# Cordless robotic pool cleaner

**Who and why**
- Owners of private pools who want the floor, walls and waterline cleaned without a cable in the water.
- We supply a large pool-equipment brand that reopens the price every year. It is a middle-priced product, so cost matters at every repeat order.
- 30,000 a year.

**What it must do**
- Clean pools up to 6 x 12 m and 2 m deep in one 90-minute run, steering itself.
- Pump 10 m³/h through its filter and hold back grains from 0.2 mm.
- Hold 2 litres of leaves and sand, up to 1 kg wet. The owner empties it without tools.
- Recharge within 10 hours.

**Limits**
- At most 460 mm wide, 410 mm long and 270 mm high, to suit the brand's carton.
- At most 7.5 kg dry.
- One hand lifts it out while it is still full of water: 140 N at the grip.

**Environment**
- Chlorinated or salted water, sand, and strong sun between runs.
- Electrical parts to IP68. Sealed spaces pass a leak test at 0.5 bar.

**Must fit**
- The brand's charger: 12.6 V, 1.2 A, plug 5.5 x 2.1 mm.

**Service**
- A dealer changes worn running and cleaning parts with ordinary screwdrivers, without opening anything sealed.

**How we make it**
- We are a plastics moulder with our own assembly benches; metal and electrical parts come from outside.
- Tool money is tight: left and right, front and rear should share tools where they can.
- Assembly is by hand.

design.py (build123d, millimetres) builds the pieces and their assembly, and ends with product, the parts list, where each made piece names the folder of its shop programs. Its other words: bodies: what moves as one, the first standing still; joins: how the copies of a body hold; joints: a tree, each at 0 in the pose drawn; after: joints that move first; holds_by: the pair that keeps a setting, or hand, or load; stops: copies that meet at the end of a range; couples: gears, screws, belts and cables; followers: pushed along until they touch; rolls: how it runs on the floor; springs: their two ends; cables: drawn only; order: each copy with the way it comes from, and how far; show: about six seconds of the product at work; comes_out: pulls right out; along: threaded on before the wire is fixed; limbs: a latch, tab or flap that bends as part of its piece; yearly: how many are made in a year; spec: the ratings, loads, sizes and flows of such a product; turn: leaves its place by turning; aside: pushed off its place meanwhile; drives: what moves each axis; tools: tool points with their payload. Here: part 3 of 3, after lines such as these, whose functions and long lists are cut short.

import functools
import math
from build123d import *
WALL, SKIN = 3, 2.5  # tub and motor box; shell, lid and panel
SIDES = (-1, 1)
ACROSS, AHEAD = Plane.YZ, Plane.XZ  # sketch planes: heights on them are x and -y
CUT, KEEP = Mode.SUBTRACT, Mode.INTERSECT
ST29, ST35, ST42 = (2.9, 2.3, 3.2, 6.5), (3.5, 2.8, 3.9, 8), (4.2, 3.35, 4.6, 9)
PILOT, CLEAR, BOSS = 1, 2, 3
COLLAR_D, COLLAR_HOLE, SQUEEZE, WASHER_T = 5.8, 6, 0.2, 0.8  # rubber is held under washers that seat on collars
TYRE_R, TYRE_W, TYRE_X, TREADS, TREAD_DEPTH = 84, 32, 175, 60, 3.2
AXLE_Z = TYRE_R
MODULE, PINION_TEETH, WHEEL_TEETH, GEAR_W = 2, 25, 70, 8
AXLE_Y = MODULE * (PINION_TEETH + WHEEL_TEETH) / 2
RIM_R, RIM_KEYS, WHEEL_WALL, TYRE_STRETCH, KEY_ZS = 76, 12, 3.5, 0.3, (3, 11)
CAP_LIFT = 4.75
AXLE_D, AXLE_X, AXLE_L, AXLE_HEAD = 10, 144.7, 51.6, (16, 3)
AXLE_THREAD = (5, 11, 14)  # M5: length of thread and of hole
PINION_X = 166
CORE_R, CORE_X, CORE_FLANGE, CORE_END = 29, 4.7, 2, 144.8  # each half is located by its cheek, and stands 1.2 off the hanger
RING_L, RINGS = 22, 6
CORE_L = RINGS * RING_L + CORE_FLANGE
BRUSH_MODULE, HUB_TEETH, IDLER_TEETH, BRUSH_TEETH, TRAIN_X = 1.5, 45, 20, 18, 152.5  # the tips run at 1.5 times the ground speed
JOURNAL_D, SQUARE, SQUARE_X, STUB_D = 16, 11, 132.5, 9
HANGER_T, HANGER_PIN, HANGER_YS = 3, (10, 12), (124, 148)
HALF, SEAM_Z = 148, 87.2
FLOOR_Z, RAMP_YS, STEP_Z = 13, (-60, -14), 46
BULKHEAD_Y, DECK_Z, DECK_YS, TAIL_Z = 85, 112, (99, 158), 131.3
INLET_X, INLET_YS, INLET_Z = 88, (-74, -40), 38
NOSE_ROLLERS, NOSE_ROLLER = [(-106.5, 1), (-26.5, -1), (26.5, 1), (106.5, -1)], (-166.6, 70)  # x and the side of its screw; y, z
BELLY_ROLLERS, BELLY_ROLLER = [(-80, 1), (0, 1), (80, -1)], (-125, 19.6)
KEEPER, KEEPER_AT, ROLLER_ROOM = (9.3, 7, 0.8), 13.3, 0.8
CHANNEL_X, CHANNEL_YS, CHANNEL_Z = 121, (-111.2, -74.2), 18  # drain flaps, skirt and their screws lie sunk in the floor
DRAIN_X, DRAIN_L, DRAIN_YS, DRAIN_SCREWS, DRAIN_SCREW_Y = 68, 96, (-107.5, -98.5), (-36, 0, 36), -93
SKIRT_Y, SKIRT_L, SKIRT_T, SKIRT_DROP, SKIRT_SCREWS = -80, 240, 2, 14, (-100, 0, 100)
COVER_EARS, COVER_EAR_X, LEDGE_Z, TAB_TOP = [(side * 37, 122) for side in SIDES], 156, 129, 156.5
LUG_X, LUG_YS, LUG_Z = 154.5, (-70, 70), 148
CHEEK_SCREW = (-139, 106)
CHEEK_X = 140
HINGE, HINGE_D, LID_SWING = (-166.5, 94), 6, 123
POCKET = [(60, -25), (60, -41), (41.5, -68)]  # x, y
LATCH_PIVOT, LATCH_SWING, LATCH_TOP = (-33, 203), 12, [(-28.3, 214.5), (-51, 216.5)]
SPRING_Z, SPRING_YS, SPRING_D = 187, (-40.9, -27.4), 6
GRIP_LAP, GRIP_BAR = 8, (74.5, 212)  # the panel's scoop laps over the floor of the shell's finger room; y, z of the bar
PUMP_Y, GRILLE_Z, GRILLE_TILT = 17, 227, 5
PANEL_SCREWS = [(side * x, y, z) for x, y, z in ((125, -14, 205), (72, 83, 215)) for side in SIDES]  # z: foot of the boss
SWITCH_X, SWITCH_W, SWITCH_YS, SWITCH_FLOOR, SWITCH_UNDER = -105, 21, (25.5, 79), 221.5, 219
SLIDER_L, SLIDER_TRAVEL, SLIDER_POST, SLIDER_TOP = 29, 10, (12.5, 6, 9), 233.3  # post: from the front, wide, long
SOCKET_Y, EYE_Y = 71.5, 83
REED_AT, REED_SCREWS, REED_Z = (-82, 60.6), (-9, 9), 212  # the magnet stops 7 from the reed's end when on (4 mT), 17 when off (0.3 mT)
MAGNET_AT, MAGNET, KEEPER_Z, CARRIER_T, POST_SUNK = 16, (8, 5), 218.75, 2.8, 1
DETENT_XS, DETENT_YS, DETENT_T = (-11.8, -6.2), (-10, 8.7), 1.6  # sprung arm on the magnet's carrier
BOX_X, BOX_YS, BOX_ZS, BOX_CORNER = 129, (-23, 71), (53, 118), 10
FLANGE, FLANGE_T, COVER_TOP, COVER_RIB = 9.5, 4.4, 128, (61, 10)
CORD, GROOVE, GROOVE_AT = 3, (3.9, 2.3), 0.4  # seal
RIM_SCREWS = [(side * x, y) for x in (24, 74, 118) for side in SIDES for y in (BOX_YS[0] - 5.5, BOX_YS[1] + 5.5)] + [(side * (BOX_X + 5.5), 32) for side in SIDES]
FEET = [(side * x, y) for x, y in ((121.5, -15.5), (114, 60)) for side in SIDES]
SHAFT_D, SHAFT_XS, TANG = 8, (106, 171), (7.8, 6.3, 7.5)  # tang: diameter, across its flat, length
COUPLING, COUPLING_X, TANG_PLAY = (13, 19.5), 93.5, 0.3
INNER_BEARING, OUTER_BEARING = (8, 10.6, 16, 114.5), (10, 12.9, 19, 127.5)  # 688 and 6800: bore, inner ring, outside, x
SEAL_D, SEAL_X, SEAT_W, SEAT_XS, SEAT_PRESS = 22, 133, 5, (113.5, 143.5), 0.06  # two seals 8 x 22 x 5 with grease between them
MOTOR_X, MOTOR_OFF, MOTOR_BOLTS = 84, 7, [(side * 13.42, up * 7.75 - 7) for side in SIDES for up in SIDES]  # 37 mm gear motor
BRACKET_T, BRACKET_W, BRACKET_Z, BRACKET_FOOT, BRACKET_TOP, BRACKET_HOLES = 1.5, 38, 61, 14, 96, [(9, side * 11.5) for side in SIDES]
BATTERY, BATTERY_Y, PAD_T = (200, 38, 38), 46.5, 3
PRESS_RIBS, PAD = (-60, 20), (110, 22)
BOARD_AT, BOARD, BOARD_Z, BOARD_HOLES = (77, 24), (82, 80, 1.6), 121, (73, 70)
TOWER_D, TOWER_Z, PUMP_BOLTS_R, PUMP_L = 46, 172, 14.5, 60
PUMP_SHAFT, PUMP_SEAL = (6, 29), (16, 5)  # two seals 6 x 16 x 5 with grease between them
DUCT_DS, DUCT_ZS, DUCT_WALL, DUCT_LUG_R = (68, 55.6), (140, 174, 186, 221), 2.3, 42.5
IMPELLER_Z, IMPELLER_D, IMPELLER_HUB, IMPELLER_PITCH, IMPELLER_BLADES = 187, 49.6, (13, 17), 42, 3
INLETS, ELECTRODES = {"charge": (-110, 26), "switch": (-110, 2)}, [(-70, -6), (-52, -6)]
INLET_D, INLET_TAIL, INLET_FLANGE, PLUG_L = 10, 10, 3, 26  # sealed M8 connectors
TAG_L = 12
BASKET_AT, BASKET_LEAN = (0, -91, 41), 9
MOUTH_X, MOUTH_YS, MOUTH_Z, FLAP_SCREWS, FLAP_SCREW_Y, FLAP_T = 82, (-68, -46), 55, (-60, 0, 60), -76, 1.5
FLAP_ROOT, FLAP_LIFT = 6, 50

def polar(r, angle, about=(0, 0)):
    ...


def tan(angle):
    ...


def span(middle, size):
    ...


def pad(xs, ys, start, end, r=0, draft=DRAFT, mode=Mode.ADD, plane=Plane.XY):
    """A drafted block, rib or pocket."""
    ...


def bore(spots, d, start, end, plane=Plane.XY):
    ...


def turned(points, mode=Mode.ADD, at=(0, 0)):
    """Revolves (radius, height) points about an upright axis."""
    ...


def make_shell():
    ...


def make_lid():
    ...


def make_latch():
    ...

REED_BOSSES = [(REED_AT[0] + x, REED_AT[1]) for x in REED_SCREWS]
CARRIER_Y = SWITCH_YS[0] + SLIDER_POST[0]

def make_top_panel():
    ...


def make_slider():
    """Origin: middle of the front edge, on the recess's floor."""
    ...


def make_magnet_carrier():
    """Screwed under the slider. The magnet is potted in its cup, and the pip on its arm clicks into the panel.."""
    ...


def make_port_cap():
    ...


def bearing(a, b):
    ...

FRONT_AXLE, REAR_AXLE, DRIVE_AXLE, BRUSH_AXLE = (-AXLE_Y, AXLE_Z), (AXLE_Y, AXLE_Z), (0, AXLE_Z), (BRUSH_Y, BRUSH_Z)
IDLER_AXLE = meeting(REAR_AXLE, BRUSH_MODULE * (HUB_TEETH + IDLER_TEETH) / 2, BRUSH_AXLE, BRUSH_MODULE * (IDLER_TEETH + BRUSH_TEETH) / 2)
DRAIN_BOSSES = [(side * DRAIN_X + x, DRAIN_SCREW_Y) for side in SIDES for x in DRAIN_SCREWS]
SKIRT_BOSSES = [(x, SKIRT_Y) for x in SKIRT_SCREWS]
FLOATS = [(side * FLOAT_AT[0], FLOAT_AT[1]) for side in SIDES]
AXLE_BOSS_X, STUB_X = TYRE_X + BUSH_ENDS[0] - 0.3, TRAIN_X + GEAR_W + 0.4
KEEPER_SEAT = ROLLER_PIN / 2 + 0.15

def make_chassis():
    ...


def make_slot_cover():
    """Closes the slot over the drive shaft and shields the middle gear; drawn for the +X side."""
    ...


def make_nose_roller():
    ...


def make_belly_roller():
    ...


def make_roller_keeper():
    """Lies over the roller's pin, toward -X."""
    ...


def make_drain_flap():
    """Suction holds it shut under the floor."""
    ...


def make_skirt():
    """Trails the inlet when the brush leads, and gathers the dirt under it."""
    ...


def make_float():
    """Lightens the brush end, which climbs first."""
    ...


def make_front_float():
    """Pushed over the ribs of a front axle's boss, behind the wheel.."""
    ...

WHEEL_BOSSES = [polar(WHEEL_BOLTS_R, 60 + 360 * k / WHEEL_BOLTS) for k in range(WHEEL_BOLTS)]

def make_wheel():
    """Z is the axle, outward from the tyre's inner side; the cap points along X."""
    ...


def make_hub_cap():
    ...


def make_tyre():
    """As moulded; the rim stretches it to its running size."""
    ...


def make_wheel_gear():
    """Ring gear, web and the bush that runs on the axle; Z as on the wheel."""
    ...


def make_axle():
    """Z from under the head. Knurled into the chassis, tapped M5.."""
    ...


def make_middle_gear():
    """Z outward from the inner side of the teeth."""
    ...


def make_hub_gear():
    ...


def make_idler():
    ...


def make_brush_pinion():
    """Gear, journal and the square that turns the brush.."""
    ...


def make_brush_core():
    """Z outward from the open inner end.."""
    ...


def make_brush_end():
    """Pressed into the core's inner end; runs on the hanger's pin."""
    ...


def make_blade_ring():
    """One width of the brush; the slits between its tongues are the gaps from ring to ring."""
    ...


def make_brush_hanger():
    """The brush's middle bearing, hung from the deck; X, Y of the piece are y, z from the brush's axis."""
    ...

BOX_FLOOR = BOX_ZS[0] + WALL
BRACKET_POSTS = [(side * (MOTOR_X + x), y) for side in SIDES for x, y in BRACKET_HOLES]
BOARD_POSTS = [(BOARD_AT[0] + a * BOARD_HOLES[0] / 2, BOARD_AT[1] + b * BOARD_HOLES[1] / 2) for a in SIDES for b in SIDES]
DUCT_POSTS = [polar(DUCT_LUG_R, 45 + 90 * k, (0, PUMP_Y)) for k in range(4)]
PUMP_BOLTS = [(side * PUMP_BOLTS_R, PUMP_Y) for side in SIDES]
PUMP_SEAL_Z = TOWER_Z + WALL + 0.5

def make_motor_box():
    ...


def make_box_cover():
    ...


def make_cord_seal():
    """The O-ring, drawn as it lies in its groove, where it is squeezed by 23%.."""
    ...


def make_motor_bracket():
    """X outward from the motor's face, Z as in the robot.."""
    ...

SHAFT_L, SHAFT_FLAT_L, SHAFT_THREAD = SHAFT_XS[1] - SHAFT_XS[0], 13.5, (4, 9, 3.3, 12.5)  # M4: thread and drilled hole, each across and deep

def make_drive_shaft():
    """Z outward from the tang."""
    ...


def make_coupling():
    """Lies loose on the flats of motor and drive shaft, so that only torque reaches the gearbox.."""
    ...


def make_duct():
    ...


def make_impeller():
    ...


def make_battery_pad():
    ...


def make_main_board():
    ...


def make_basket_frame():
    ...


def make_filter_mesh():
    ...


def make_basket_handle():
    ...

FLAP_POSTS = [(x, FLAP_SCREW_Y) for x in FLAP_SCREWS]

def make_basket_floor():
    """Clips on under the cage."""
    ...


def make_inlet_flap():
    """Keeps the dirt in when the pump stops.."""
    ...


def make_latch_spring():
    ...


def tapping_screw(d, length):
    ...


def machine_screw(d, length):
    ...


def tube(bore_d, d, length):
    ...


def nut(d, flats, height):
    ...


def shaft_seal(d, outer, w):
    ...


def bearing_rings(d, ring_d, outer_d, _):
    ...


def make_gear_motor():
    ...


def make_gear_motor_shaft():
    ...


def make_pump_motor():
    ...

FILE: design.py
def make_pump_shaft():
    d, length = PUMP_SHAFT
    with BuildPart() as shaft:
        turned([(0, -11.9), (d / 2, -11.9), (d / 2, length - 0.4), (d / 2 - 0.4, length), (0, length)])
        pad((-d, d), (d / 2 - 0.5, d), IMPELLER_Z - TOWER_Z - 0.3, length, 0, 0, CUT)
        bore([(0, 0)], 3, length - 7, length)
    return shaft.part


def make_battery():
    with BuildPart() as pack:
        pad(span(0, BATTERY[1]), (0, BATTERY[2]), -BATTERY[0] / 2, BATTERY[0] / 2, 9, 0, plane=ACROSS)
    return pack.part


def make_inlet():
    """Panel socket for an M8 plug; its flange seals on an O-ring."""
    with BuildPart() as inlet:
        turned([(0, -INLET_TAIL), (INLET_D / 2, -INLET_TAIL), (INLET_D / 2, 0), (7, 0), (7, INLET_FLANGE), (4, INLET_FLANGE), (4, -4), (2.7, -4), (2.7, 2.5), (0, 2.5)])
    return inlet.part


def make_plug():
    """Moulded M8 plug; Z from the socket's flange."""
    with BuildPart() as plug:
        turned([(0, 0), (2.8, 0), (2.8, -6.5), (3.6, -6.5), (4, -6.1), (4, 0), (5.5, 0), (5.5, 6), (4.5, 6), (4.5, 17), (2.8, PLUG_L), (0, PLUG_L)])
    return plug.part


def make_tag():
    with BuildPart() as tag:
        add(tube(4.3, 8, TAG_T))
        pad(span(0, 4), (3, TAG_L), 0, TAG_T, 0, 0)
        pad(span(0, 3.4), (TAG_L - 5, TAG_L), 0, -2.2, 0, 0)  # crimp
    return tag.part


def make_socket():
    """Goes in from below, with its lead and plug on."""
    under = SWITCH_UNDER - SWITCH_FLOOR
    with BuildPart() as socket:
        turned([(0, -17), (4.2, -17), (4.2, under - 2.5), (7, under - 2.5), (7, under), (5, under), (5, 3), (4.5, 3), (4.5, 9), (2.9, 9), (2.9, 1), (1, 1), (1, 8), (0, 8)])
    return socket.part


def make_reed_switch():
    with BuildPart() as switch:
        pad((-8, 3.5), span(0, 25), 0, -2.5, 1, 0)
        pad((-8, -3.2), span(0, 25), 0, -6, 1, 0)
        bore([(0, y) for y in REED_SCREWS], ST29[CLEAR], -3, 0)
    return switch.part


def at(point, way=(0, 0, 1), x=None):
    return Plane(point, x_dir=x, z_dir=way).location


def on_axle(side, x, axle, angle=90):
    """Z outward on that side, X turned by the angle from +y toward +z."""
    return at((side * x, *axle), (side, 0, 0), (0, *polar(1, angle)))


def upright(side, x):
    """On the drive axis, with Y up."""
    return on_axle(side, x, DRIVE_AXLE, 90 - 90 * side)


def meshed(angle, teeth, axle, other_teeth, other_axle):
    """The angle at which the other gear is in mesh."""
    line = bearing(axle, other_axle)
    return line + 180 + 180 / other_teeth + (line - angle) * teeth / other_teeth


def half_turn(side):
    return Rot(0, 0, 90 - 90 * side)


CORNERS = [(side, end) for side in SIDES for end in SIDES]
CAP_ANGLES = {(side, end): 90 - 90 * end + (end * CAP_LIFT - side / 4) * 360 / WHEEL_TEETH for side, end in CORNERS}  # teeth in mesh
IDLER_ANGLES = {side: meshed(CAP_ANGLES[side, 1], HUB_TEETH, REAR_AXLE, IDLER_TEETH, IDLER_AXLE) for side in SIDES}
BRUSH_REST = {-1: 39.5, 1: 0.6}
BRUSH_ANGLES = {side: meshed(IDLER_ANGLES[side], IDLER_TEETH, IDLER_AXLE, BRUSH_TEETH, BRUSH_AXLE) + BRUSH_REST[side] for side in SIDES}
WHEELS = [on_axle(side, TYRE_X, (end * AXLE_Y, AXLE_Z), CAP_ANGLES[side, end]) for side, end in CORNERS]
ROLLERS = [(x, *NOSE_ROLLER) for x, _ in NOSE_ROLLERS] + [(x, *BELLY_ROLLER) for x, _ in BELLY_ROLLERS]
KEEPERS = [at((x + way * KEEPER_AT, NOSE_ROLLER[0] - KEEPER_SEAT, NOSE_ROLLER[1]), (0, -1, 0), (way, 0, 0)) for x, way in NOSE_ROLLERS]
KEEPERS += [at((x + way * KEEPER_AT, BELLY_ROLLER[0], BELLY_ROLLER[1] - KEEPER_SEAT), (0, 0, -1), (way, 0, 0)) for x, way in BELLY_ROLLERS]
BASKET = Location(BASKET_AT, (BASKET_LEAN, 0, 0))
SLIDER = (SWITCH_X, SWITCH_YS[0], SWITCH_FLOOR)
FLAP_SEATS = [at((*spot, CHANNEL_Z - t + SQUEEZE), (0, 0, -1)) for spots, t in ((DRAIN_BOSSES, FLAP_T), (SKIRT_BOSSES, SKIRT_T)) for spot in spots]
FLAP_SEATS += [at((*spot, MOUTH_Z + FLAP_T - SQUEEZE)) for spot in FLAP_POSTS]
AXLE_END = AXLE_X + AXLE_L
DOWN = (0, 0, -1)
SEALING_WASHER_T, TAG_T = 1, 0.8

if __name__ == "__main__":
    wheel, tyre, hub_cap, wheel_gear, axle = make_wheel(), make_tyre(), make_hub_cap(), make_wheel_gear(), make_axle()
    middle_gear, hub_gear, idler, brush_pinion = make_middle_gear(), make_hub_gear(), make_idler(), make_brush_pinion()
    brush_core, brush_end, blade_ring = make_brush_core(), make_brush_end(), make_blade_ring()
    nose_roller, belly_roller, keeper = make_nose_roller(), make_belly_roller(), make_roller_keeper()
    slot_cover, drain_flap, foam_float, battery_pad = make_slot_cover(), make_drain_flap(), make_float(), make_battery_pad()
    bracket, drive_shaft, gear_motor, gear_motor_shaft = make_motor_bracket(), make_drive_shaft(), make_gear_motor(), make_gear_motor_shaft()
    inner_bearing, outer_bearing, coupling, front_float = bearing_rings(*INNER_BEARING), bearing_rings(*OUTER_BEARING), make_coupling(), make_front_float()
    drive_seal, pump_seal = shaft_seal(SHAFT_D, SEAL_D, SEAT_W), shaft_seal(PUMP_SHAFT[0], *PUMP_SEAL)
    inlet, inlet_nut, plug, latch_pin = make_inlet(), nut(INLET_D, 13, 3), make_plug(), tube(0, 3, 10)
    st29_short, st29, st35, st35_long, st42 = tapping_screw(2.9, 6.5), tapping_screw(2.9, 9.5), tapping_screw(3.5, 13), tapping_screw(3.5, 16), tapping_screw(4.2, 16)
    m3_short, m3, m4, m4_long, m5 = machine_screw(3, 4), machine_screw(3, 8), machine_screw(4, 10), machine_screw(4, 12), machine_screw(5, 10)
    axle_washer, idler_washer, flap_washer, m4_nut, tag = tube(5.3, 15, 1), tube(3.7, 11, 0.8), tube(3.2, 9, WASHER_T), nut(4, 7, 3.2), make_tag()
    m3_seal, m4_seal = tube(3, 6.4, SEALING_WASHER_T), tube(4, 8.4, SEALING_WASHER_T)
    assembly = Compound(children=[
        Location() * make_chassis(),  # Chassis-1
        Location() * make_shell(),  # Shell-1
        Location() * make_top_panel(),  # Top panel-1
        Location() * make_lid(),  # Lid-1
        Location() * make_latch(),  # Latch-1
        *[on_axle(side, POCKET[0][0] - 4.8, LATCH_PIVOT) * latch_pin for side in SIDES],  # Latch pin
        at((0, SPRING_YS[0] + 0.1, SPRING_Z), (0, 1, 0)) * make_latch_spring(),  # Latch spring-1
        Location(SLIDER) * make_slider(),  # Slider-1
        Location((SWITCH_X, CARRIER_Y, KEEPER_Z)) * make_magnet_carrier(),  # Magnet carrier-1
        Location((SWITCH_X + MAGNET_AT, CARRIER_Y, KEEPER_Z - MAGNET[1] - 0.2)) * tube(0, *MAGNET),  # Magnet-1
        at((SWITCH_X, CARRIER_Y, KEEPER_Z - CARRIER_T), DOWN) * st29,  # Slider screw-1
        Location((*REED_AT, REED_Z), (0, 0, 90)) * make_reed_switch(),  # Reed switch-1
        *[at((*spot, REED_Z - 2.5), DOWN) * st29 for spot in REED_BOSSES],  # Reed screw
        Location((SWITCH_X, SOCKET_Y, SWITCH_FLOOR)) * make_socket(),  # Charging socket-1
        Location((SWITCH_X, SOCKET_Y, SWITCH_FLOOR)) * tube(10, 13.2, 3),  # Socket nut-1
        Location((SWITCH_X, SOCKET_Y, SWITCH_FLOOR + 3)) * make_port_cap(),  # Port cap-1
        *[at((x, y, z - SKIN), DOWN) * st35 for x, y, z in PANEL_SCREWS],  # Panel screw

        *[at((side * LUG_X, y, LUG_Z), DOWN) * st35_long for side in SIDES for y in LUG_YS],  # Shell screw
        *[at((side * (CHEEK_X + 0.42), *CHEEK_SCREW), (-side, 0, 0)) * st35 for side in SIDES],  # Cheek screw
        *[place * wheel for place in WHEELS],  # Wheel
        *[place * tyre for place in WHEELS],  # Tyre
        *[place * hub_cap for place in WHEELS],  # Hub cap
        *[place * wheel_gear for place in WHEELS],  # Wheel gear
        *[place * at((*spot, -WHEEL_WALL), DOWN) * st35 for place in WHEELS for spot in WHEEL_BOSSES],  # Wheel gear screw
        *[on_axle(side, AXLE_X, (end * AXLE_Y, AXLE_Z)) * axle for side, end in CORNERS],  # Axle
        *[on_axle(side, AXLE_END, (end * AXLE_Y, AXLE_Z)) * axle_washer for side, end in CORNERS],  # Axle washer
        *[on_axle(side, AXLE_END + 1, (end * AXLE_Y, AXLE_Z)) * m5 for side, end in CORNERS],  # Axle screw
        *[upright(side, PINION_X) * middle_gear for side in SIDES],  # Middle gear
        *[on_axle(side, PINION_X + GEAR_W, DRIVE_AXLE) * m4 for side in SIDES],  # Middle gear screw
        *[half_turn(side) * slot_cover for side in SIDES],  # Slot cover
        *[on_axle(side, COVER_EAR_X + SKIN, spot) * st35 for side in SIDES for spot in COVER_EARS],  # Slot cover screw
        *[on_axle(side, TRAIN_X, REAR_AXLE, CAP_ANGLES[side, 1]) * hub_gear for side in SIDES],  # Hub gear
        *[on_axle(side, TRAIN_X, IDLER_AXLE, IDLER_ANGLES[side]) * idler for side in SIDES],  # Idler
        *[on_axle(side, STUB_X, IDLER_AXLE) * idler_washer for side in SIDES],  # Idler washer
        *[on_axle(side, STUB_X + 0.8, IDLER_AXLE) * st35 for side in SIDES],  # Idler screw
        *[on_axle(side, TRAIN_X, BRUSH_AXLE, BRUSH_ANGLES[side]) * brush_pinion for side in SIDES],  # Brush pinion
        *[on_axle(side, SQUARE_X + SKIN, BRUSH_AXLE) * st35_long for side in SIDES],  # Brush screw
        *[on_axle(side, CORE_X, BRUSH_AXLE, BRUSH_ANGLES[side]) * brush_core for side in SIDES],  # Brush core
        *[on_axle(side, CORE_X, BRUSH_AXLE) * brush_end for side in SIDES],  # Brush end
        *[on_axle(side, CORE_X + k * RING_L, BRUSH_AXLE, BRUSH_ANGLES[side]) * blade_ring for side in SIDES for k in range(RINGS)],  # Blade ring
        on_axle(1, 0, BRUSH_AXLE, 0) * make_brush_hanger(),  # Brush hanger-1
        *[Location((0, y, DECK_Z + WALL)) * st35 for y in HANGER_YS],  # Hanger screw
        *[at((x, *NOSE_ROLLER), (1, 0, 0)) * nose_roller for x, _ in NOSE_ROLLERS],  # Nose roller
        *[at((x, *BELLY_ROLLER), (1, 0, 0)) * belly_roller for x, _ in BELLY_ROLLERS],  # Belly roller
        *[place * keeper for place in KEEPERS],  # Roller keeper
        *[place * Location((0, 0, KEEPER[2])) * st29_short for place in KEEPERS],  # Roller screw
        *[Location((side * DRAIN_X, DRAIN_SCREW_Y, CHANNEL_Z - FLAP_T)) * drain_flap for side in SIDES],  # Drain flap
        Location((0, SKIRT_Y, CHANNEL_Z)) * make_skirt(),  # Skirt-1
        *[Location((*spot, DECK_Z + WALL)) * foam_float for spot in FLOATS],  # Float
        *[on_axle(side, HALF, FRONT_AXLE) * front_float for side in SIDES],  # Front float
        Location() * make_motor_box(),  # Motor box-1
        *[at((*spot, STEP_Z), DOWN) * st42 for spot in FEET],  # Foot screw
        Location() * make_box_cover(),  # Box cover-1
        Location((0, 0, BOX_ZS[1] - GROOVE[1] / 2)) * make_cord_seal(),  # Cord seal-1
        *[Location((*spot, BOX_ZS[1] + 5)) * st35 for spot in RIM_SCREWS],  # Cover screw
        *[half_turn(side) * Location((MOTOR_X, 0, 0)) * bracket for side in SIDES],  # Motor bracket
        *[Location((*spot, BRACKET_Z + BRACKET_T)) * st29 for spot in BRACKET_POSTS],  # Bracket screw
        *[upright(side, MOTOR_X) * gear_motor for side in SIDES],  # Gear motor
        *[upright(side, MOTOR_X) * gear_motor_shaft for side in SIDES],  # Gear motor shaft
        *[upright(side, MOTOR_X + BRACKET_T) * Location(spot) * m3_short for side in SIDES for spot in MOTOR_BOLTS],  # Motor screw
        *[upright(side, SHAFT_XS[0]) * drive_shaft for side in SIDES],  # Drive shaft
        *[upright(side, COUPLING_X) * coupling for side in SIDES],  # Coupling
        *[upright(side, OUTER_BEARING[3]) * outer_bearing[0] for side in SIDES],  # Bearing inner ring
        *[upright(side, OUTER_BEARING[3]) * outer_bearing[1] for side in SIDES],  # Bearing outer ring
        *[upright(side, INNER_BEARING[3]) * inner_bearing[0] for side in SIDES],  # Tail bearing inner ring
        *[upright(side, INNER_BEARING[3]) * inner_bearing[1] for side in SIDES],  # Tail bearing outer ring
        *[upright(side, SEAL_X + k * SEAT_W) * drive_seal for side in SIDES for k in range(2)],  # Drive seal
        Location((0, BATTERY_Y, BOX_FLOOR + PAD_T - 0.45)) * make_battery(),  # Battery-1
        *[Location((sum(PRESS_RIBS) / 2, BATTERY_Y, z)) * battery_pad for z in (BOX_FLOOR, BOX_FLOOR + PAD_T + BATTERY[2] - 0.45)],  # Battery pad
        at((*BOARD_AT, BOARD_Z), DOWN, (1, 0, 0)) * make_main_board(),  # Main board-1
        *[at((*spot, BOARD_Z - BOARD[2]), DOWN) * st29 for spot in BOARD_POSTS],  # Board screw
        Location((0, PUMP_Y, TOWER_Z)) * make_pump_motor(),  # Pump motor-1
        Location((0, PUMP_Y, TOWER_Z)) * make_pump_shaft(),  # Pump shaft-1
        *[Location((*spot, TOWER_Z + WALL)) * m3_seal for spot in PUMP_BOLTS],  # Pump screw seal
        *[Location((*spot, TOWER_Z + WALL + SEALING_WASHER_T)) * m3 for spot in PUMP_BOLTS],  # Pump screw
        *[Location((0, PUMP_Y, PUMP_SEAL_Z + k * PUMP_SEAL[1])) * pump_seal for k in range(2)],  # Pump seal
        Location((0, PUMP_Y, IMPELLER_Z)) * make_impeller(),  # Impeller-1
        Location((0, PUMP_Y, IMPELLER_Z + IMPELLER_HUB[1])) * m3,  # Impeller screw-1
        Location((0, PUMP_Y, 0)) * make_duct(),  # Duct-1
        *[Location((*spot, DUCT_ZS[0] + WALL)) * st35 for spot in DUCT_POSTS],  # Duct screw
        Location((*INLETS["charge"], COVER_TOP)) * inlet,  # Charge inlet-1
        Location((*INLETS["switch"], COVER_TOP)) * inlet,  # Switch inlet-1
        *[Location((*spot, COVER_TOP - WALL - 3)) * inlet_nut for spot in INLETS.values()],  # Inlet nut
        Location((*INLETS["charge"], COVER_TOP + INLET_FLANGE)) * plug,  # Charge plug-1
        Location((*INLETS["switch"], COVER_TOP + INLET_FLANGE)) * plug,  # Switch plug-1
        *[Location((*spot, COVER_TOP)) * m4_seal for spot in ELECTRODES],  # Electrode seal
        *[Location((*spot, COVER_TOP + SEALING_WASHER_T)) * m4_long for spot in ELECTRODES],  # Electrode
        *[Location((*spot, COVER_TOP - WALL - TAG_T)) * tag for spot in ELECTRODES],  # Electrode tag
        *[Location((*spot, COVER_TOP - WALL - TAG_T - 3.2)) * m4_nut for spot in ELECTRODES],  # Electrode nut
        BASKET * make_basket_frame(),  # Basket frame-1
        BASKET * make_filter_mesh(),  # Filter mesh-1
        BASKET * make_basket_handle(),  # Basket handle-1
        Location() * make_basket_floor(),  # Basket floor-1
        Location((0, FLAP_SCREW_Y, MOUTH_Z)) * make_inlet_flap(),  # Inlet flap-1
        *[place * flap_washer for place in FLAP_SEATS],  # Flap washer
        *[place * Location((0, 0, WASHER_T)) * st29 for place in FLAP_SEATS],  # Flap screw
    ])


def copies(name, *numbers):
    return [f"{name}-{k}" for k in numbers]


def every(name, count):
    return copies(name, *range(1, count + 1))


def made(name, material, finish, **more):
    return {name: {"folder": name.lower().replace(" ", "_"), "material": material, "finish": finish, **more}}


def screws(size, *names):
    return {name: {"bought": size, "material": "stainless steel 316", "finish": "stainless steel"} for name in names}


def thread(male, d, pitch, start, end):
    return {"male": male, "d": d, "pitch": pitch, "from": list(start), "to": list(end)}


def put(names, way, travel=30, **more):
    return {"put": names if isinstance(names, list) else [names], "from": list(way), "travel": travel, **more}


def hinge(name, moves, point, axis=(1, 0, 0), on="frame", **more):
    return {"name": name, "type": "hinge", "on": on, "moves": moves, "at": list(point), "axis": list(axis), **more}


def cable(d, colour, *points, stuff="rubber"):
    """Points along its way; runs along an axis stay straight."""
    runs = [(Vector(b) - Vector(a)).normalized() for a, b in zip(points, points[1:])]
    blend = lambda pair: next((run for run in pair if max(map(abs, run)) > 0.9999), sum(pair, Vector()))
    ways = [[round(v, 3) for v in blend(runs[max(k - 1, 0):k + 1])] for k in range(len(points))]
    return {"d": d, "finish": f"{colour} {stuff}", "through": [["frame", list(point), way] for point, way in zip(points, ways)]}


BLUE, ORANGE, WHITE, GREY, BLACK = "#45b8fb plastic", "#f9a70c plastic", "#ececea plastic", "#dadad8 plastic", "#1c1c1e plastic"
UP, BACK, FORWARD = (0, 0, 1), (0, 1, 0), (0, -1, 0)
HANDS = [(1, -1, "right"), (2, 1, "left")]  # copy, side, name
HUBS = [(2 * k + j - 2, side, end, f"{hand} {which} wheel") for k, side, hand in HANDS for j, end, which in ((1, -1, "front"), (2, 1, "rear"))]
GEAR_MOTOR, PUMP_MOTOR = "gear motor 37 mm, 12 V, 60 rpm, 0.5 N m", "brushed DC motor 38 mm, 12 V, 30 W, 3200 rpm, ball bearings, stainless shaft, thermal cut-out"
SOCKET = "charging socket 5.5 x 2.1, M10, IP68, rear mounting, with ring nut and moulded lead"
SEAL = "rotary shaft seal {} x {} x {}, FKM, stainless garter spring"
CODINGS = (("Charge", 4), ("Switch", 3))
WHEEL_RATIO = WHEEL_TEETH / PINION_TEETH

# The board's plugs, in its own frame: x, y, ways, pitch. No two are alike, so each lead fits only its own
PLUGS = {"battery": (-29, -22, 2, 3.96), "pump": (-29, -9, 2, 3), "right motor": (-29, 3, 2, 2.5), "left motor": (-29, 14, 3, 2.5),
         "charge": (-19, 33, 4, 2.5), "switch": (-6, 33, 2, 2), "water": (5, 33, 3, 2)}


def plug_pin(plug, k):
    x, y, ways, pitch = PLUGS[plug]
    step = (k - 0.5) * (ways - 1) * pitch
    return (x + step, y) if y > 30 else (x, y + step)


def pin(plug, k, drop=0):
    x, y = plug_pin(plug, k)
    return BOARD_AT[0] + x, BOARD_AT[1] - y, BOARD_Z - BOARD[2] - drop


def plugged(plug, k):
    return pin(plug, k, 9), pin(plug, k)


def into_plug(name):
    return [(*INLETS[name], COVER_TOP + INLET_FLANGE + PLUG_L + z) for z in (6, 0)]


def from_inlet(name, way):
    x, y = INLETS[name]
    return [(x, y + 1.2 * way, COVER_TOP - INLET_TAIL - z) for z in (0, 4)]


BATTERY_LOOP = [(BATTERY[0] / 2, 80), (109, 80), (119, 90.5), (109, 101), (58, 101)]  # x, z
PUMP_WAY = [(1, 0, TOWER_Z - PUMP_L - 4.5), (10, 0.1, 105), (24, 0.7, 102), (39, 1, 101.5)]  # x, share of the way across, z
TERMINAL_X, TERMINAL_Z = MOTOR_X - 60, AXLE_Z - MOTOR_OFF
MOTOR_LOOPS = {  # x, y, half the distance between the leads, z
    "left": [(TERMINAL_X, 0, 11, TERMINAL_Z), (16, 0, 10, 74), (3, 0, 6, 66), (-10, 0, 4, 76), (-5, 2, 3, 91), (18, 7, 2, 97), (40, 10, 2.5, 100.5)],
    "right": [(-TERMINAL_X, 0, 11, TERMINAL_Z), (-18, 3, 9, 72), (-13, 13, 4, 62), (0, 20, 1.5, 59), (14, 21, 1.5, 63), (22, 21, 1.5, 77), (28, 21, 1.5, 92), (41, 21, 1.25, 101)]}
INLET_WAYS = {  # x, y, z
    "charge": [(-102, 22, 106), (-60, 8, 102), (-20, -5, 102), (30, -9, 98), (50, -9, 100)],
    "switch": [(-102, 0, 107), (-66, -4, 107), (-20, -10, 106), (20, -3, 103), (44, -2, 99), (63, -5, 100)]}
TETHER = [(0.6, SOCKET_Y + 1, 14), (1.5, SOCKET_Y + 9, 17), (2.5, EYE_Y + 4, 14.5), (2.2, EYE_Y + 2, 9.5), (2, EYE_Y, 5)]  # the port cap's cord
LID_OPEN = {name: [0, -150, 0] for name in ("Lid-1", "Latch-1", "Latch spring-1", *every("Latch pin", 2))}
LEADS = ((0, -1, "red"), (1, 1, "black"))


def unit_steps():
    steps = [{"put": ["Motor box-1"]}]
    for k, side, _ in HANDS:
        out, inward = (side, 0, 0), (-side, 0, 0)
        rings = lambda name: [f"{name} outer ring-{k}", f"{name} inner ring-{k}"]
        # The bearings are pressed onto the shaft on the bench, each by its inner ring. The shaft goes in from outside, pressed by the outer ring
        # of the large one onto its shoulder; the seals follow over a fitting sleeve.
        steps += [{"group": f"shaft {k}", "steps": [{"put": [f"Drive shaft-{k}"]}, put(rings("Tail bearing"), inward, 16), put(rings("Bearing"), out, 45)]},
                  put(f"@shaft {k}", out, 40), put(f"Drive seal-{2 * k - 1}", out, 40), put(f"Drive seal-{2 * k}", out, 35),
                  {"put": [f"Coupling-{k}"], "path": [[-side * 9, 0, 0], [0, 0, 50]]},
                  {"group": f"motor {k}", "steps": [{"put": [f"Gear motor-{k}", f"Gear motor shaft-{k}"]}, put(f"Motor bracket-{k}", out),
                                                    put(copies("Motor screw", *range(4 * k - 3, 4 * k + 1)), out, 10)]},
                  {"put": [f"@motor {k}"], "path": [[-side * 13, 0, 0], [0, 0, 70]]}, put(copies("Bracket screw", 2 * k - 1, 2 * k), UP, 70)]
    cover = [{"put": ["Box cover-1"]}, put(["Pump motor-1", "Pump shaft-1"], DOWN, 100), put("Pump seal-1", UP), put("Pump seal-2", UP), put(every("Pump screw seal", 2), UP, 15),
             put(every("Pump screw", 2), UP, 20), put(["Charge inlet-1", "Switch inlet-1"], UP, 15), put(every("Inlet nut", 2), DOWN, 15), put(every("Electrode seal", 2), UP, 10),
             put(every("Electrode", 2), UP, 15), put(every("Electrode tag", 2), DOWN, 15), put(every("Electrode nut", 2), DOWN, 15), put("Main board-1", DOWN), put(every("Board screw", 4), DOWN, 15)]
    return steps + [put("Battery pad-1", UP, 70), put("Battery-1", UP, 70), put("Battery pad-2", UP), put("Cord seal-1", UP, 10), {"group": "cover", "steps": cover},
                    put("@cover", UP), put(every("Cover screw", len(RIM_SCREWS)), UP, 15), put("Impeller-1", UP, 20), put("Impeller screw-1", UP, 12),
                    put("Duct-1", UP, 70), put(every("Duct screw", 4), UP, 15)]


def brush_steps():
    steps = [{"put": ["Brush hanger-1"]}]
    for k, side, _ in HANDS:
        rings = [put(f"Blade ring-{RINGS * k - j}", (-side, 0, 0), CORE_L + 5) for j in range(RINGS)]
        steps += [{"group": f"brush half {k}", "steps": [{"put": [f"Brush core-{k}"]}, *rings, put(f"Brush end-{k}", (-side, 0, 0), 15)]}, put(f"@brush half {k}", (side, 0, 0), 20)]
    return steps


def side_steps(k, side):
    out = (side, 0, 0)
    return [put(f"Slot cover-{k}", out), put(copies("Slot cover screw", 2 * k - 1, 2 * k), out, 20), put(f"Middle gear-{k}", out, 20), put(f"Middle gear screw-{k}", out, 15),
            put(f"Brush pinion-{k}", out, 50), put(f"Brush screw-{k}", out, 60), put(f"Idler-{k}", out, 20), put(f"Idler washer-{k}", out, 10), put(f"Idler screw-{k}", out, 15)]


def wheel_steps(n, side, end):
    out, inward = (side, 0, 0), (-side, 0, 0)
    steps = [{"put": [f"Wheel-{n}"]}, put(f"Tyre-{n}", out, 35), put(f"Wheel gear-{n}", inward), put(copies("Wheel gear screw", *range(3 * n - 2, 3 * n + 1)), inward, 15)]
    steps += [put(f"Hub gear-{n // 2}", inward, 20)] * (end > 0)
    return [{"group": f"wheel {n}", "steps": steps}, put(f"@wheel {n}", out, 50), put(f"Axle washer-{n}", out, 15), put(f"Axle screw-{n}", out, 20), put(f"Hub cap-{n}", out, 15)]


product = {
    "name": "Cordless pool cleaning robot",
    "yearly": 30000,
    "pieces": {
        **made("Chassis", "ASA", GREY), **made("Shell", "ASA", WHITE), **made("Top panel", "ASA", BLUE), **made("Lid", "ASA", BLUE),
        **made("Latch", "ASA", ORANGE), **made("Slider", "ASA", ORANGE), **made("Magnet carrier", "ASA", BLACK), **made("Port cap", "rubber EPDM", "black rubber"),
        **made("Latch spring", "stainless steel 304", "stainless steel"), **made("Slot cover", "ASA", GREY),
        **made("Wheel", "ASA", WHITE), **made("Hub cap", "ASA", WHITE), **made("Tyre", "TPE", "black rubber"), **made("Wheel gear", "acetal (POM)", GREY),
        **made("Axle", "stainless steel 316", "stainless steel", threads=[thread(False, 5, 0.8, (0, 0, AXLE_L), (0, 0, AXLE_L - AXLE_THREAD[1]))]),
        **made("Middle gear", "acetal (POM)", GREY), **made("Hub gear", "acetal (POM)", WHITE), **made("Idler", "acetal (POM)", WHITE), **made("Brush pinion", "acetal (POM)", WHITE),
        **made("Brush core", "ABS", GREY), **made("Brush end", "acetal (POM)", GREY), **made("Blade ring", "TPE", "black rubber"), **made("Brush hanger", "ASA", GREY),
        **made("Nose roller", "acetal (POM)", "white plastic"), **made("Belly roller", "acetal (POM)", WHITE), **made("Roller keeper", "stainless steel 316", "stainless steel"),
        **made("Drain flap", "rubber EPDM", "dark grey rubber"), **made("Skirt", "TPE", "dark grey rubber"),
        **made("Float", "foam", "black foam"), **made("Front float", "foam", "grey foam"), **made("Motor box", "PC-ABS", BLACK), **made("Box cover", "PC-ABS", BLACK),
        **made("Motor bracket", "galvanised steel DX51D", "zinc steel"),
        **made("Drive shaft", "stainless steel 316", "stainless steel", threads=[thread(False, 4, 0.7, (0, 0, SHAFT_L), (0, 0, SHAFT_L - SHAFT_THREAD[1]))]),
        **made("Coupling", "sintered steel", "steel"),
        **made("Duct", "ABS", ORANGE), **made("Impeller", "PP-GF30", "#3a3a3c plastic"), **made("Battery pad", "foam", "black foam"), **made("Main board", "FR4", "green"),
        **made("Basket frame", "PP", "white plastic"), **made("Basket handle", "PP", "white plastic"), **made("Basket floor", "PP", "white plastic"),
        **made("Inlet flap", "rubber EPDM", "black rubber"),
        "Filter mesh": {"bought": "nylon filter mesh bag, 180 micron", "material": "fabric", "finish": "#c4c7c9 fabric", "grams": 8},
        "Gear motor": {"bought": GEAR_MOTOR, "material": "steel", "finish": "zinc steel", "grams": 158, "threads": [thread(False, 3, 0.5, (*spot, 0), (*spot, -3)) for spot in MOTOR_BOLTS]},
        "Gear motor shaft": {"bought": GEAR_MOTOR, "material": "steel", "finish": "steel", "grams": 7},
        "Pump motor": {"bought": PUMP_MOTOR, "material": "steel", "finish": "zinc steel", "grams": 300,
                       "threads": [thread(False, 3, 0.5, (side * PUMP_BOLTS_R, 0, 0), (side * PUMP_BOLTS_R, 0, -5)) for side in SIDES]},
        "Pump shaft": {"bought": PUMP_MOTOR, "material": "stainless steel 316", "finish": "stainless steel", "grams": 9,
                       "threads": [thread(False, 3, 0.5, (0, 0, PUMP_SHAFT[1]), (0, 0, PUMP_SHAFT[1] - 7))]},
        "Battery": {"bought": "lithium-ion battery pack 3S4P 18650, 11.1 V, 8.6 Ah, with protection board and thermistor", "finish": "blue plastic", "grams": 590},
        "Bearing inner ring": {"bought": "BEARING 6800"}, "Bearing outer ring": {"bought": "BEARING 6800"},
        "Tail bearing inner ring": {"bought": "BEARING 688"}, "Tail bearing outer ring": {"bought": "BEARING 688"},
        "Drive seal": {"bought": SEAL.format(SHAFT_D, SEAL_D, SEAT_W), "material": "rubber FKM", "finish": "black rubber", "grams": 3.5},
        "Pump seal": {"bought": SEAL.format(PUMP_SHAFT[0], *PUMP_SEAL), "material": "rubber FKM", "finish": "black rubber", "grams": 1.8},
        "Cord seal": {"bought": "O-ring 215 x 3, EPDM", "material": "rubber EPDM", "finish": "black rubber", "grams": 6},
        "Pump screw seal": {"bought": "sealing washer M3, EPDM on stainless steel", "material": "rubber EPDM", "finish": "black rubber", "grams": 0.2},
        "Electrode seal": {"bought": "sealing washer M4, EPDM on stainless steel", "material": "rubber EPDM", "finish": "black rubber", "grams": 0.3},
        "Electrode tag": {"bought": "crimp ring terminal M4, 0.5 mm2", "material": "brass", "finish": "zinc steel", "grams": 0.6},
        "Flap washer": {"bought": "large washer ISO7093 M3, 9 x 0.8", "material": "stainless steel 316", "finish": "stainless steel", "grams": 0.35},
        **{f"{name} inlet": {"bought": f"circular connector M8 A, {pins} pins, panel, 3 A, IP68, nylon, with O-ring and leads", "material": "pa6", "finish": "black plastic", "grams": 3,
                             "threads": [thread(True, INLET_D, 0.75, (0, 0, 0), (0, 0, -INLET_TAIL)), thread(False, 8, 1, (0, 0, INLET_FLANGE), (0, 0, -4))]} for name, pins in CODINGS},
        **{f"{name} plug": {"bought": f"circular cable plug M8 A, {pins} pins, 3 A, IP68, moulded on the lead", "material": "pa6", "finish": "black plastic", "grams": 3,
                            "threads": [thread(True, 8, 1, (0, 0, 0), (0, 0, -6.5))]} for name, pins in CODINGS},
        "Inlet nut": {"bought": "panel nut M10 x 0.75, nylon", "material": "pa6", "finish": "black plastic", "grams": 0.3, "threads": [thread(False, INLET_D, 0.75, (0, 0, 0), (0, 0, 3))]},
        "Charging socket": {"bought": SOCKET, "material": "pa6", "finish": "black plastic", "grams": 6, "threads": [thread(True, 10, 0.75, (0, 0, 3), (0, 0, -2.5))]},
        "Socket nut": {"bought": SOCKET, "material": "pa6", "finish": "black plastic", "grams": 0.5, "threads": [thread(False, 10, 0.75, (0, 0, 0), (0, 0, 3))]},
        "Reed switch": {"bought": "reed switch, 10 to 15 AT, potted, flange mount, 0.5 A, IP68, with moulded lead", "material": "pa6", "finish": "black plastic", "grams": 3},
        "Magnet": {"bought": "hard ferrite disc magnet 8 x 5, Y30", "material": "ferrite", "finish": "dark grey paint", "grams": 1.2},  # it doesn't rust
        "Latch pin": {"bought": "grooved pin ISO8741 3 x 10", "material": "stainless steel 316", "finish": "stainless steel", "grams": 0.55},
        **screws("ISO4032 M4", "Electrode nut"),
        "Axle washer": {"bought": "large washer ISO7093 M5, 15 x 1", "material": "stainless steel 316", "finish": "stainless steel", "grams": 1.2},
        "Idler washer": {"bought": "large washer ISO7093 M3.5, 11 x 0.8", "material": "stainless steel 316", "finish": "stainless steel", "grams": 0.5},
        **screws("TAPPING 2.9x6.5", "Roller screw"),
        **screws("TAPPING 2.9x9.5", "Slider screw", "Reed screw", "Bracket screw", "Board screw", "Flap screw"),
        **screws("TAPPING 3.5x13", "Panel screw", "Cheek screw", "Wheel gear screw", "Idler screw", "Hanger screw", "Cover screw", "Duct screw", "Slot cover screw"),
        **screws("TAPPING 3.5x16", "Shell screw", "Brush screw"), **screws("TAPPING 4.2x16", "Foot screw"),
        **screws("ISO7045 M3x4", "Motor screw"), **screws("ISO7045 M3x8", "Pump screw", "Impeller screw"),
        # The screws in axles and shafts have a locking patch
        **screws("ISO7045 M4x10", "Middle gear screw"), **screws("ISO7045 M4x12", "Electrode"), **screws("ISO7045 M5x10", "Axle screw"),
    },
    "bodies": {
        "frame": ["Chassis-1"],
        **{name: [f"Wheel-{n}", f"Tyre-{n}", f"Hub cap-{n}", f"Wheel gear-{n}", *copies("Wheel gear screw", *range(3 * n - 2, 3 * n + 1)), *[f"Hub gear-{n // 2}"] * (end > 0)]
           for n, _, end, name in HUBS},
        **{f"{hand} drive": [f"{name}-{k}" for name in ("Gear motor shaft", "Coupling", "Drive shaft", "Bearing inner ring", "Tail bearing inner ring", "Middle gear", "Middle gear screw")] for k, _, hand in HANDS},
        **{f"{hand} idler": [f"Idler-{k}"] for k, _, hand in HANDS},
        **{f"{hand} brush": [*[f"{name}-{k}" for name in ("Brush core", "Brush end", "Brush pinion", "Brush screw")], *copies("Blade ring", *range(RINGS * (k - 1) + 1, RINGS * k + 1))]
           for k, _, hand in HANDS},
        "impeller": ["Pump shaft-1", "Impeller-1", "Impeller screw-1"],
        "lid": ["Lid-1", *every("Latch pin", 2), "Latch spring-1"], "latch": ["Latch-1"],
        "slider": ["Slider-1", "Magnet carrier-1", "Magnet-1", "Slider screw-1"],
        "basket": ["Basket frame-1", "Filter mesh-1", "Basket handle-1", "Basket floor-1", "Inlet flap-1", *copies("Flap washer", 10, 11, 12), *copies("Flap screw", 10, 11, 12)],
        **{f"roller {k + 1}": [name] for k, name in enumerate(every("Nose roller", 4) + every("Belly roller", 3))},
    },
    # Hub gears, brush ends and floats may sit loosely at the moulds' limits: flats drive the gears, and all are shut in by their neighbours
    "joins": [
        *[join for n in range(1, 5) for join in ([f"Axle-{n}", "Chassis-1", "press"], [f"Tyre-{n}", f"Wheel-{n}", "press"], [f"Hub cap-{n}", f"Wheel-{n}", "snap"])],
        *[join for k in (1, 2) for join in ([f"Hub gear-{k}", f"Wheel gear-{2 * k}", "press"], [f"Brush end-{k}", f"Brush core-{k}", "press"], [f"Float-{k}", "Chassis-1", "press"],
                                            [f"Bearing outer ring-{k}", "Motor box-1", "press"], [f"Bearing inner ring-{k}", f"Drive shaft-{k}", "press"],
                                            [f"Tail bearing inner ring-{k}", f"Drive shaft-{k}", "press"], [f"Pump seal-{k}", "Box cover-1", "press"],
                                            [f"Front float-{k}", "Chassis-1", "press"], [f"Latch pin-{k}", "Lid-1", "press"])],
        *[[seal, "Motor box-1", "press"] for seal in every("Drive seal", 4)],
        ["Magnet-1", "Magnet carrier-1", "glue"], ["Port cap-1", "Charging socket-1", "press"],
        ["Basket frame-1", "Filter mesh-1", "overmould"], ["Basket handle-1", "Basket frame-1", "weld"], ["Basket floor-1", "Basket frame-1", "snap"],
        *[[pad_name, "Battery-1", "glue"] for pad_name in every("Battery pad", 2)],  # self-adhesive
    ],
    "joints": [
        *[hinge(name, name, (side * TYRE_X, end * AXLE_Y, AXLE_Z)) for _, side, end, name in HUBS],
        *[hinge(f"{hand} {what}", f"{hand} {what}", (side * x, *axle)) for _, side, hand in HANDS
          for what, x, axle in (("drive", BOX_X, DRIVE_AXLE), ("idler", TRAIN_X, IDLER_AXLE), ("brush", HALF, BRUSH_AXLE))],
        hinge("impeller", "impeller", (0, PUMP_Y, TOWER_Z), UP),
        hinge("lid", "lid", (0, *HINGE), range=[0, LID_SWING], after={"latch": LATCH_SWING}, holds_by="hand"),
        hinge("latch", "latch", (0, *LATCH_PIVOT), (-1, 0, 0), "lid", range=[0, LATCH_SWING]),
        {"name": "switch", "type": "slide", "on": "frame", "moves": "slider", "at": list(SLIDER), "axis": list(BACK), "range": [0, SLIDER_TRAVEL], "holds_by": ["Magnet carrier-1", "Top panel-1"]},
        {"name": "basket", "type": "slide", "on": "frame", "moves": "basket", "at": list(BASKET_AT), "axis": list(UP), "range": [0, 200], "comes_out": True, "holds_by": "hand",
         "after": {"latch": LATCH_SWING, "lid": LID_SWING}},  # in use the shut lid holds it down
        *[hinge(f"roller {k + 1}", f"roller {k + 1}", spot) for k, spot in enumerate(ROLLERS)],
    ],
    "stops": [{"joint": "lid", "at": 0, "between": ["Lid-1", "Shell-1"]}, {"joint": "lid", "at": LID_SWING, "between": ["Lid-1", "Shell-1"]},
              {"joint": "latch", "at": 0, "between": ["Latch-1", "Lid-1"]}, {"joint": "latch", "at": LATCH_SWING, "between": ["Latch-1", "Lid-1"]},
              {"joint": "switch", "at": 0, "between": ["Slider-1", "Top panel-1"]}, {"joint": "switch", "at": SLIDER_TRAVEL, "between": ["Slider-1", "Top panel-1"]},
              {"joint": "basket", "at": 0, "between": ["Basket floor-1", "Chassis-1"]}],
    "couples": [couple for k, _, hand in HANDS for couple in (
        {"follows": f"{hand} drive", "drive": f"{hand} rear wheel", "ratio": -WHEEL_RATIO, "between": [f"Middle gear-{k}", f"Wheel gear-{2 * k}"]},
        {"follows": f"{hand} front wheel", "drive": f"{hand} drive", "ratio": -1 / WHEEL_RATIO, "between": [f"Wheel gear-{2 * k - 1}", f"Middle gear-{k}"]},
        {"follows": f"{hand} idler", "drive": f"{hand} rear wheel", "ratio": -HUB_TEETH / IDLER_TEETH, "between": [f"Idler-{k}", f"Hub gear-{k}"]},
        {"follows": f"{hand} brush", "drive": f"{hand} idler", "ratio": -IDLER_TEETH / BRUSH_TEETH, "between": [f"Brush pinion-{k}", f"Idler-{k}"]})],
    "limbs": [{"name": "inlet flap", "of": "Inlet flap-1", "box": [[-INLET_X, FLAP_ROOT, -1], [INLET_X, 40, FLAP_T + 1]], "at": [0, FLAP_SCREW_Y + FLAP_ROOT, MOUTH_Z + FLAP_T / 2],
               "axis": [1, 0, 0], "range": [0, FLAP_LIFT]},  # the pump's suction lifts it; the drain flaps bend likewise under the water's weight
              {"name": "detent", "of": "Magnet carrier-1", "box": [[DETENT_XS[0] - 0.5, DETENT_YS[0], -3], [DETENT_XS[1] + 0.5, DETENT_YS[1] + 1, 2]],
               "at": [SWITCH_X + sum(DETENT_XS) / 2, CARRIER_Y + DETENT_YS[0], KEEPER_Z - DETENT_T / 2], "axis": [-1, 0, 0], "range": [0, 5]}],
    "followers": [{"joint": "detent", "between": ["detent", "Top panel-1"], "toward": -1}],
    "rolls": {"along": list(BACK), "wheels": [[name, f"Tyre-{n}"] for n, _, _, name in HUBS]},  # it cleans and climbs brush first
    "springs": [{"copy": "Latch spring-1", "from": ["lid", [0, SPRING_YS[0], SPRING_Z]], "to": ["latch", [0, SPRING_YS[1], SPRING_Z]]}],
    # Each gear motor gives 0.5 N m at 60 rpm, and 1.5 N m at its bridge's limit; the open stage of 2.8 : 1 keeps nine tenths of it.
    # The pump motor takes 30 W and gives 20; the impeller then lifts 10 m3/h against 3.4 kPa.
    "drives": [*[{"joint": f"{hand} rear wheel", "by": [f"Gear motor-{k}", f"Gear motor shaft-{k}"], "rated": 1.25, "peak": 3.7, "speed": 128} for k, _, hand in HANDS],
               {"joint": "impeller", "by": ["Pump motor-1", "Pump shaft-1"], "rated": 0.06, "peak": 0.15, "speed": 19200}],
    "tools": [{"on": "Basket floor-1", "at": list(BASKET_AT), "payload_kg": 1}],

    # Rails: BAT 9 to 12.6 V from the pack through a 10 A fuse; VM, the same behind the main transistor, 4 A running and 8 A with all motors at their limits; 3.3 V, 0.3 A, from VM.
    # Drive motors: one DRV8870 bridge each, limited to 1.65 A, by the plugs "right motor" and "left motor". Pump: a low-side transistor over a shunt, 2.7 A, by "pump";
    # the controller ramps it up, and cuts it within 0.1 s above 4.5 A (jammed it takes 6.8 A). The motor's own cut-out stands behind that.
    # Under water the tyres slip before the drives stall, so walls and obstacles are sensed by the six-axis inertial sensor. There are no brakes or encoders.
    # The reed switch under the slider ("switch") works the main transistor, and so cuts all three motors. The electrodes ("water") go to the controller,
    # which stops the motors in air. The socket ("charge") takes 1.2 A from the 12.6 V charger, through a 1.5 A resettable fuse, a suppressor and a diode; the pack's own board
    # watches its cells and its thermistor. Socket and reed switch unplug on the box's cover, so the shell comes off with the box shut.
    # Loops let the cover rise 70 mm while all is plugged in. The board's plugs aren't drawn
    "cables": [
        *[cable(2, colour, *[(x, pin("battery", k)[1], z) for x, z in BATTERY_LOOP], *plugged("battery", k)) for k, _, colour in LEADS],
        *[cable(1.8, colour, *[(x, PUMP_Y + 13 * way + share * (pin("pump", 1 - k)[1] - PUMP_Y - 13 * way), z) for x, share, z in PUMP_WAY], *plugged("pump", 1 - k)) for k, way, colour in LEADS],
        *[cable(1.4, colour, *[(x, y + way * apart, z) for x, y, apart, z in MOTOR_LOOPS[hand]], *plugged(f"{hand} motor", 1 - k)) for _, _, hand in HANDS for k, way, colour in LEADS],
        *[cable(1.2, "yellow", (x, y + TAG_L, 123), (x + 2, y + 18, 121), (x + 8, y + 18, 117), (x + 14, y + 8, 115 - 3 * k), (-24, -15, 113 - 3 * k), (30, -17, 109 - 3 * k), (66, -16, 104 - 3 * k),
                (pin("water", k)[0] - 3, -12, 104 - k), *plugged("water", k)) for k, (x, y) in enumerate(ELECTRODES)],
        *[cable(1.3, colour, *from_inlet(name, way), *[(x, y + way, z) for x, y, z in run], *plugged(name, k)) for name, run in INLET_WAYS.items() for k, way, colour in LEADS],
        cable(3.6, "black", (SWITCH_X, SOCKET_Y, SWITCH_FLOOR - 17), (SWITCH_X, SOCKET_Y, 196), (-114, 76, 172), (-124, 62, 160), (-122, 48, 174), (-114, 36, 183), *into_plug("charge")),
        cable(3.2, "black", (REED_AT[0] - 12.5, REED_AT[1] - 5.6, REED_Z - 4), (-97, REED_AT[1] - 5.6, REED_Z - 4), (-112, 46, 204), (-124, 28, 200), (-120, 8, 190), *into_plug("switch")),
        *[cable(0.9, "black", *[(SWITCH_X + side * x, y, SWITCH_FLOOR + z) for x, y, z in TETHER], stuff="cord") for side in SIDES],
    ],
    "order": [
        {"put": ["Chassis-1"]},
        *[{"put": [f"Axle-{n}"], "path": [[-side * 60, 0, 0], [0, 0, 120] if end < 0 else [0, 120, 0]]} for n, side, end, _ in HUBS],
        *[put(every(name, 4), FORWARD, 20) for name in ("Nose roller", "Roller keeper", "Roller screw")],
        put(every("Belly roller", 3), DOWN, 25), *[put(copies(name, 5, 6, 7), DOWN, 15) for name in ("Roller keeper", "Roller screw")],
        put(every("Drain flap", 2), DOWN, 10), put("Skirt-1", DOWN, 10), *[put(every(name, 9), DOWN, 15) for name in ("Flap washer", "Flap screw")],
        {"group": "motor unit", "steps": unit_steps()}, put("@motor unit", UP, 130), put(every("Foot screw", 4), DOWN, 40),
        {"group": "brush", "steps": brush_steps()}, {"put": ["@brush"], "path": [[0, 0, -2], [0, 120, 0]]}, put(every("Hanger screw", 2), UP, 20), put(every("Float", 2), UP),
        *[step for k, side, _ in HANDS for step in side_steps(k, side)],
        {"group": "top", "steps": [
            {"group": "panel", "steps": [
                {"put": ["Top panel-1"]}, put("Slider-1", UP, 15),
                {"group": "carrier", "steps": [{"put": ["Magnet carrier-1"]}, put("Magnet-1", UP, 8)]}, put("@carrier", DOWN, 15), put("Slider screw-1", DOWN, 15),
                put("Reed switch-1", DOWN, 15), put(every("Reed screw", 2), DOWN, 15), put("Charging socket-1", DOWN, 20), put("Socket nut-1", UP, 15), put("Port cap-1", UP, 12)]},
            {"group": "lid", "steps": [{"put": ["Lid-1"]}, put("Latch spring-1", BACK, 20), put("Latch-1", BACK, 25), put("Latch pin-1", (-1, 0, 0), 12), put("Latch pin-2", (1, 0, 0), 12)]},
            {"put": ["Shell-1"]}, {"put": ["@lid"], "turn": {"at": [0, *HINGE], "axis": [1, 0, 0], "angle": 60}, "from": list(DOWN), "travel": 20},
            put("@panel", UP, 45, aside=LID_OPEN), put(every("Panel screw", 4), DOWN, 20)]},
        {"group": "basket", "steps": [
            {"group": "basket base", "steps": [{"put": ["Basket floor-1"]}, put("Inlet flap-1", UP, 10), *[put(copies(name, 10, 11, 12), UP, 15) for name in ("Flap washer", "Flap screw")]]},
            {"put": ["Filter mesh-1"]}, put("Basket frame-1", (0, -tan(BASKET_LEAN), 1), 150), put("Basket handle-1", (0, -tan(BASKET_LEAN), 1), 15), put("@basket base", (0, tan(BASKET_LEAN), -1), 50)]},
        put("@top", UP, 150), put(every("Shell screw", 4), DOWN, 20),
        # Cheek screws and plugs go in through the empty bay, with the lid open
        put("Cheek screw-1", (1, 0, 0), 14), put("Cheek screw-2", (-1, 0, 0), 14), {"put": ["Charge plug-1", "Switch plug-1"], "path": [[0, 0, 10], [0, -110, 0], [0, 0, 110]], "aside": LID_OPEN},
        put("@basket", UP, 200, aside=LID_OPEN),
        put("Front float-1", (-1, 0, 0), 50), put("Front float-2", (1, 0, 0), 50),
        *[step for n, side, end, _ in HUBS for step in wheel_steps(n, side, end)],
    ],
    "show": [{"move": {"switch": SLIDER_TRAVEL, "inlet flap": FLAP_LIFT}, "seconds": 0.5}, {"move": {"roll": 300, "impeller": 2160}, "seconds": 2.5, "steady": True}, {"move": {"switch": 0, "inlet flap": 0, "latch": LATCH_SWING}, "seconds": 0.5},
             {"move": {"lid": LID_SWING}, "seconds": 1.2}, {"move": {"basket": 170, "latch": 0}, "seconds": 1.3}],
    "spec": {"size": [2 * (TYRE_X + TYRE_W), 365, 236], "volts": 11.1, "watts": 45, "ip": 68, "run_hours": 1.5,
             "loads": [{"on": "Shell-1", "newtons": 140, "way": list(UP), "at": [0, GRIP_BAR[0] + 5, GRIP_BAR[1]]},  # lifted out full of water
                       {"in": "Motor box-1", "bar": 0.5}],  # the leak test; in the pool the pressure is outside
             "grams": 6700},
}
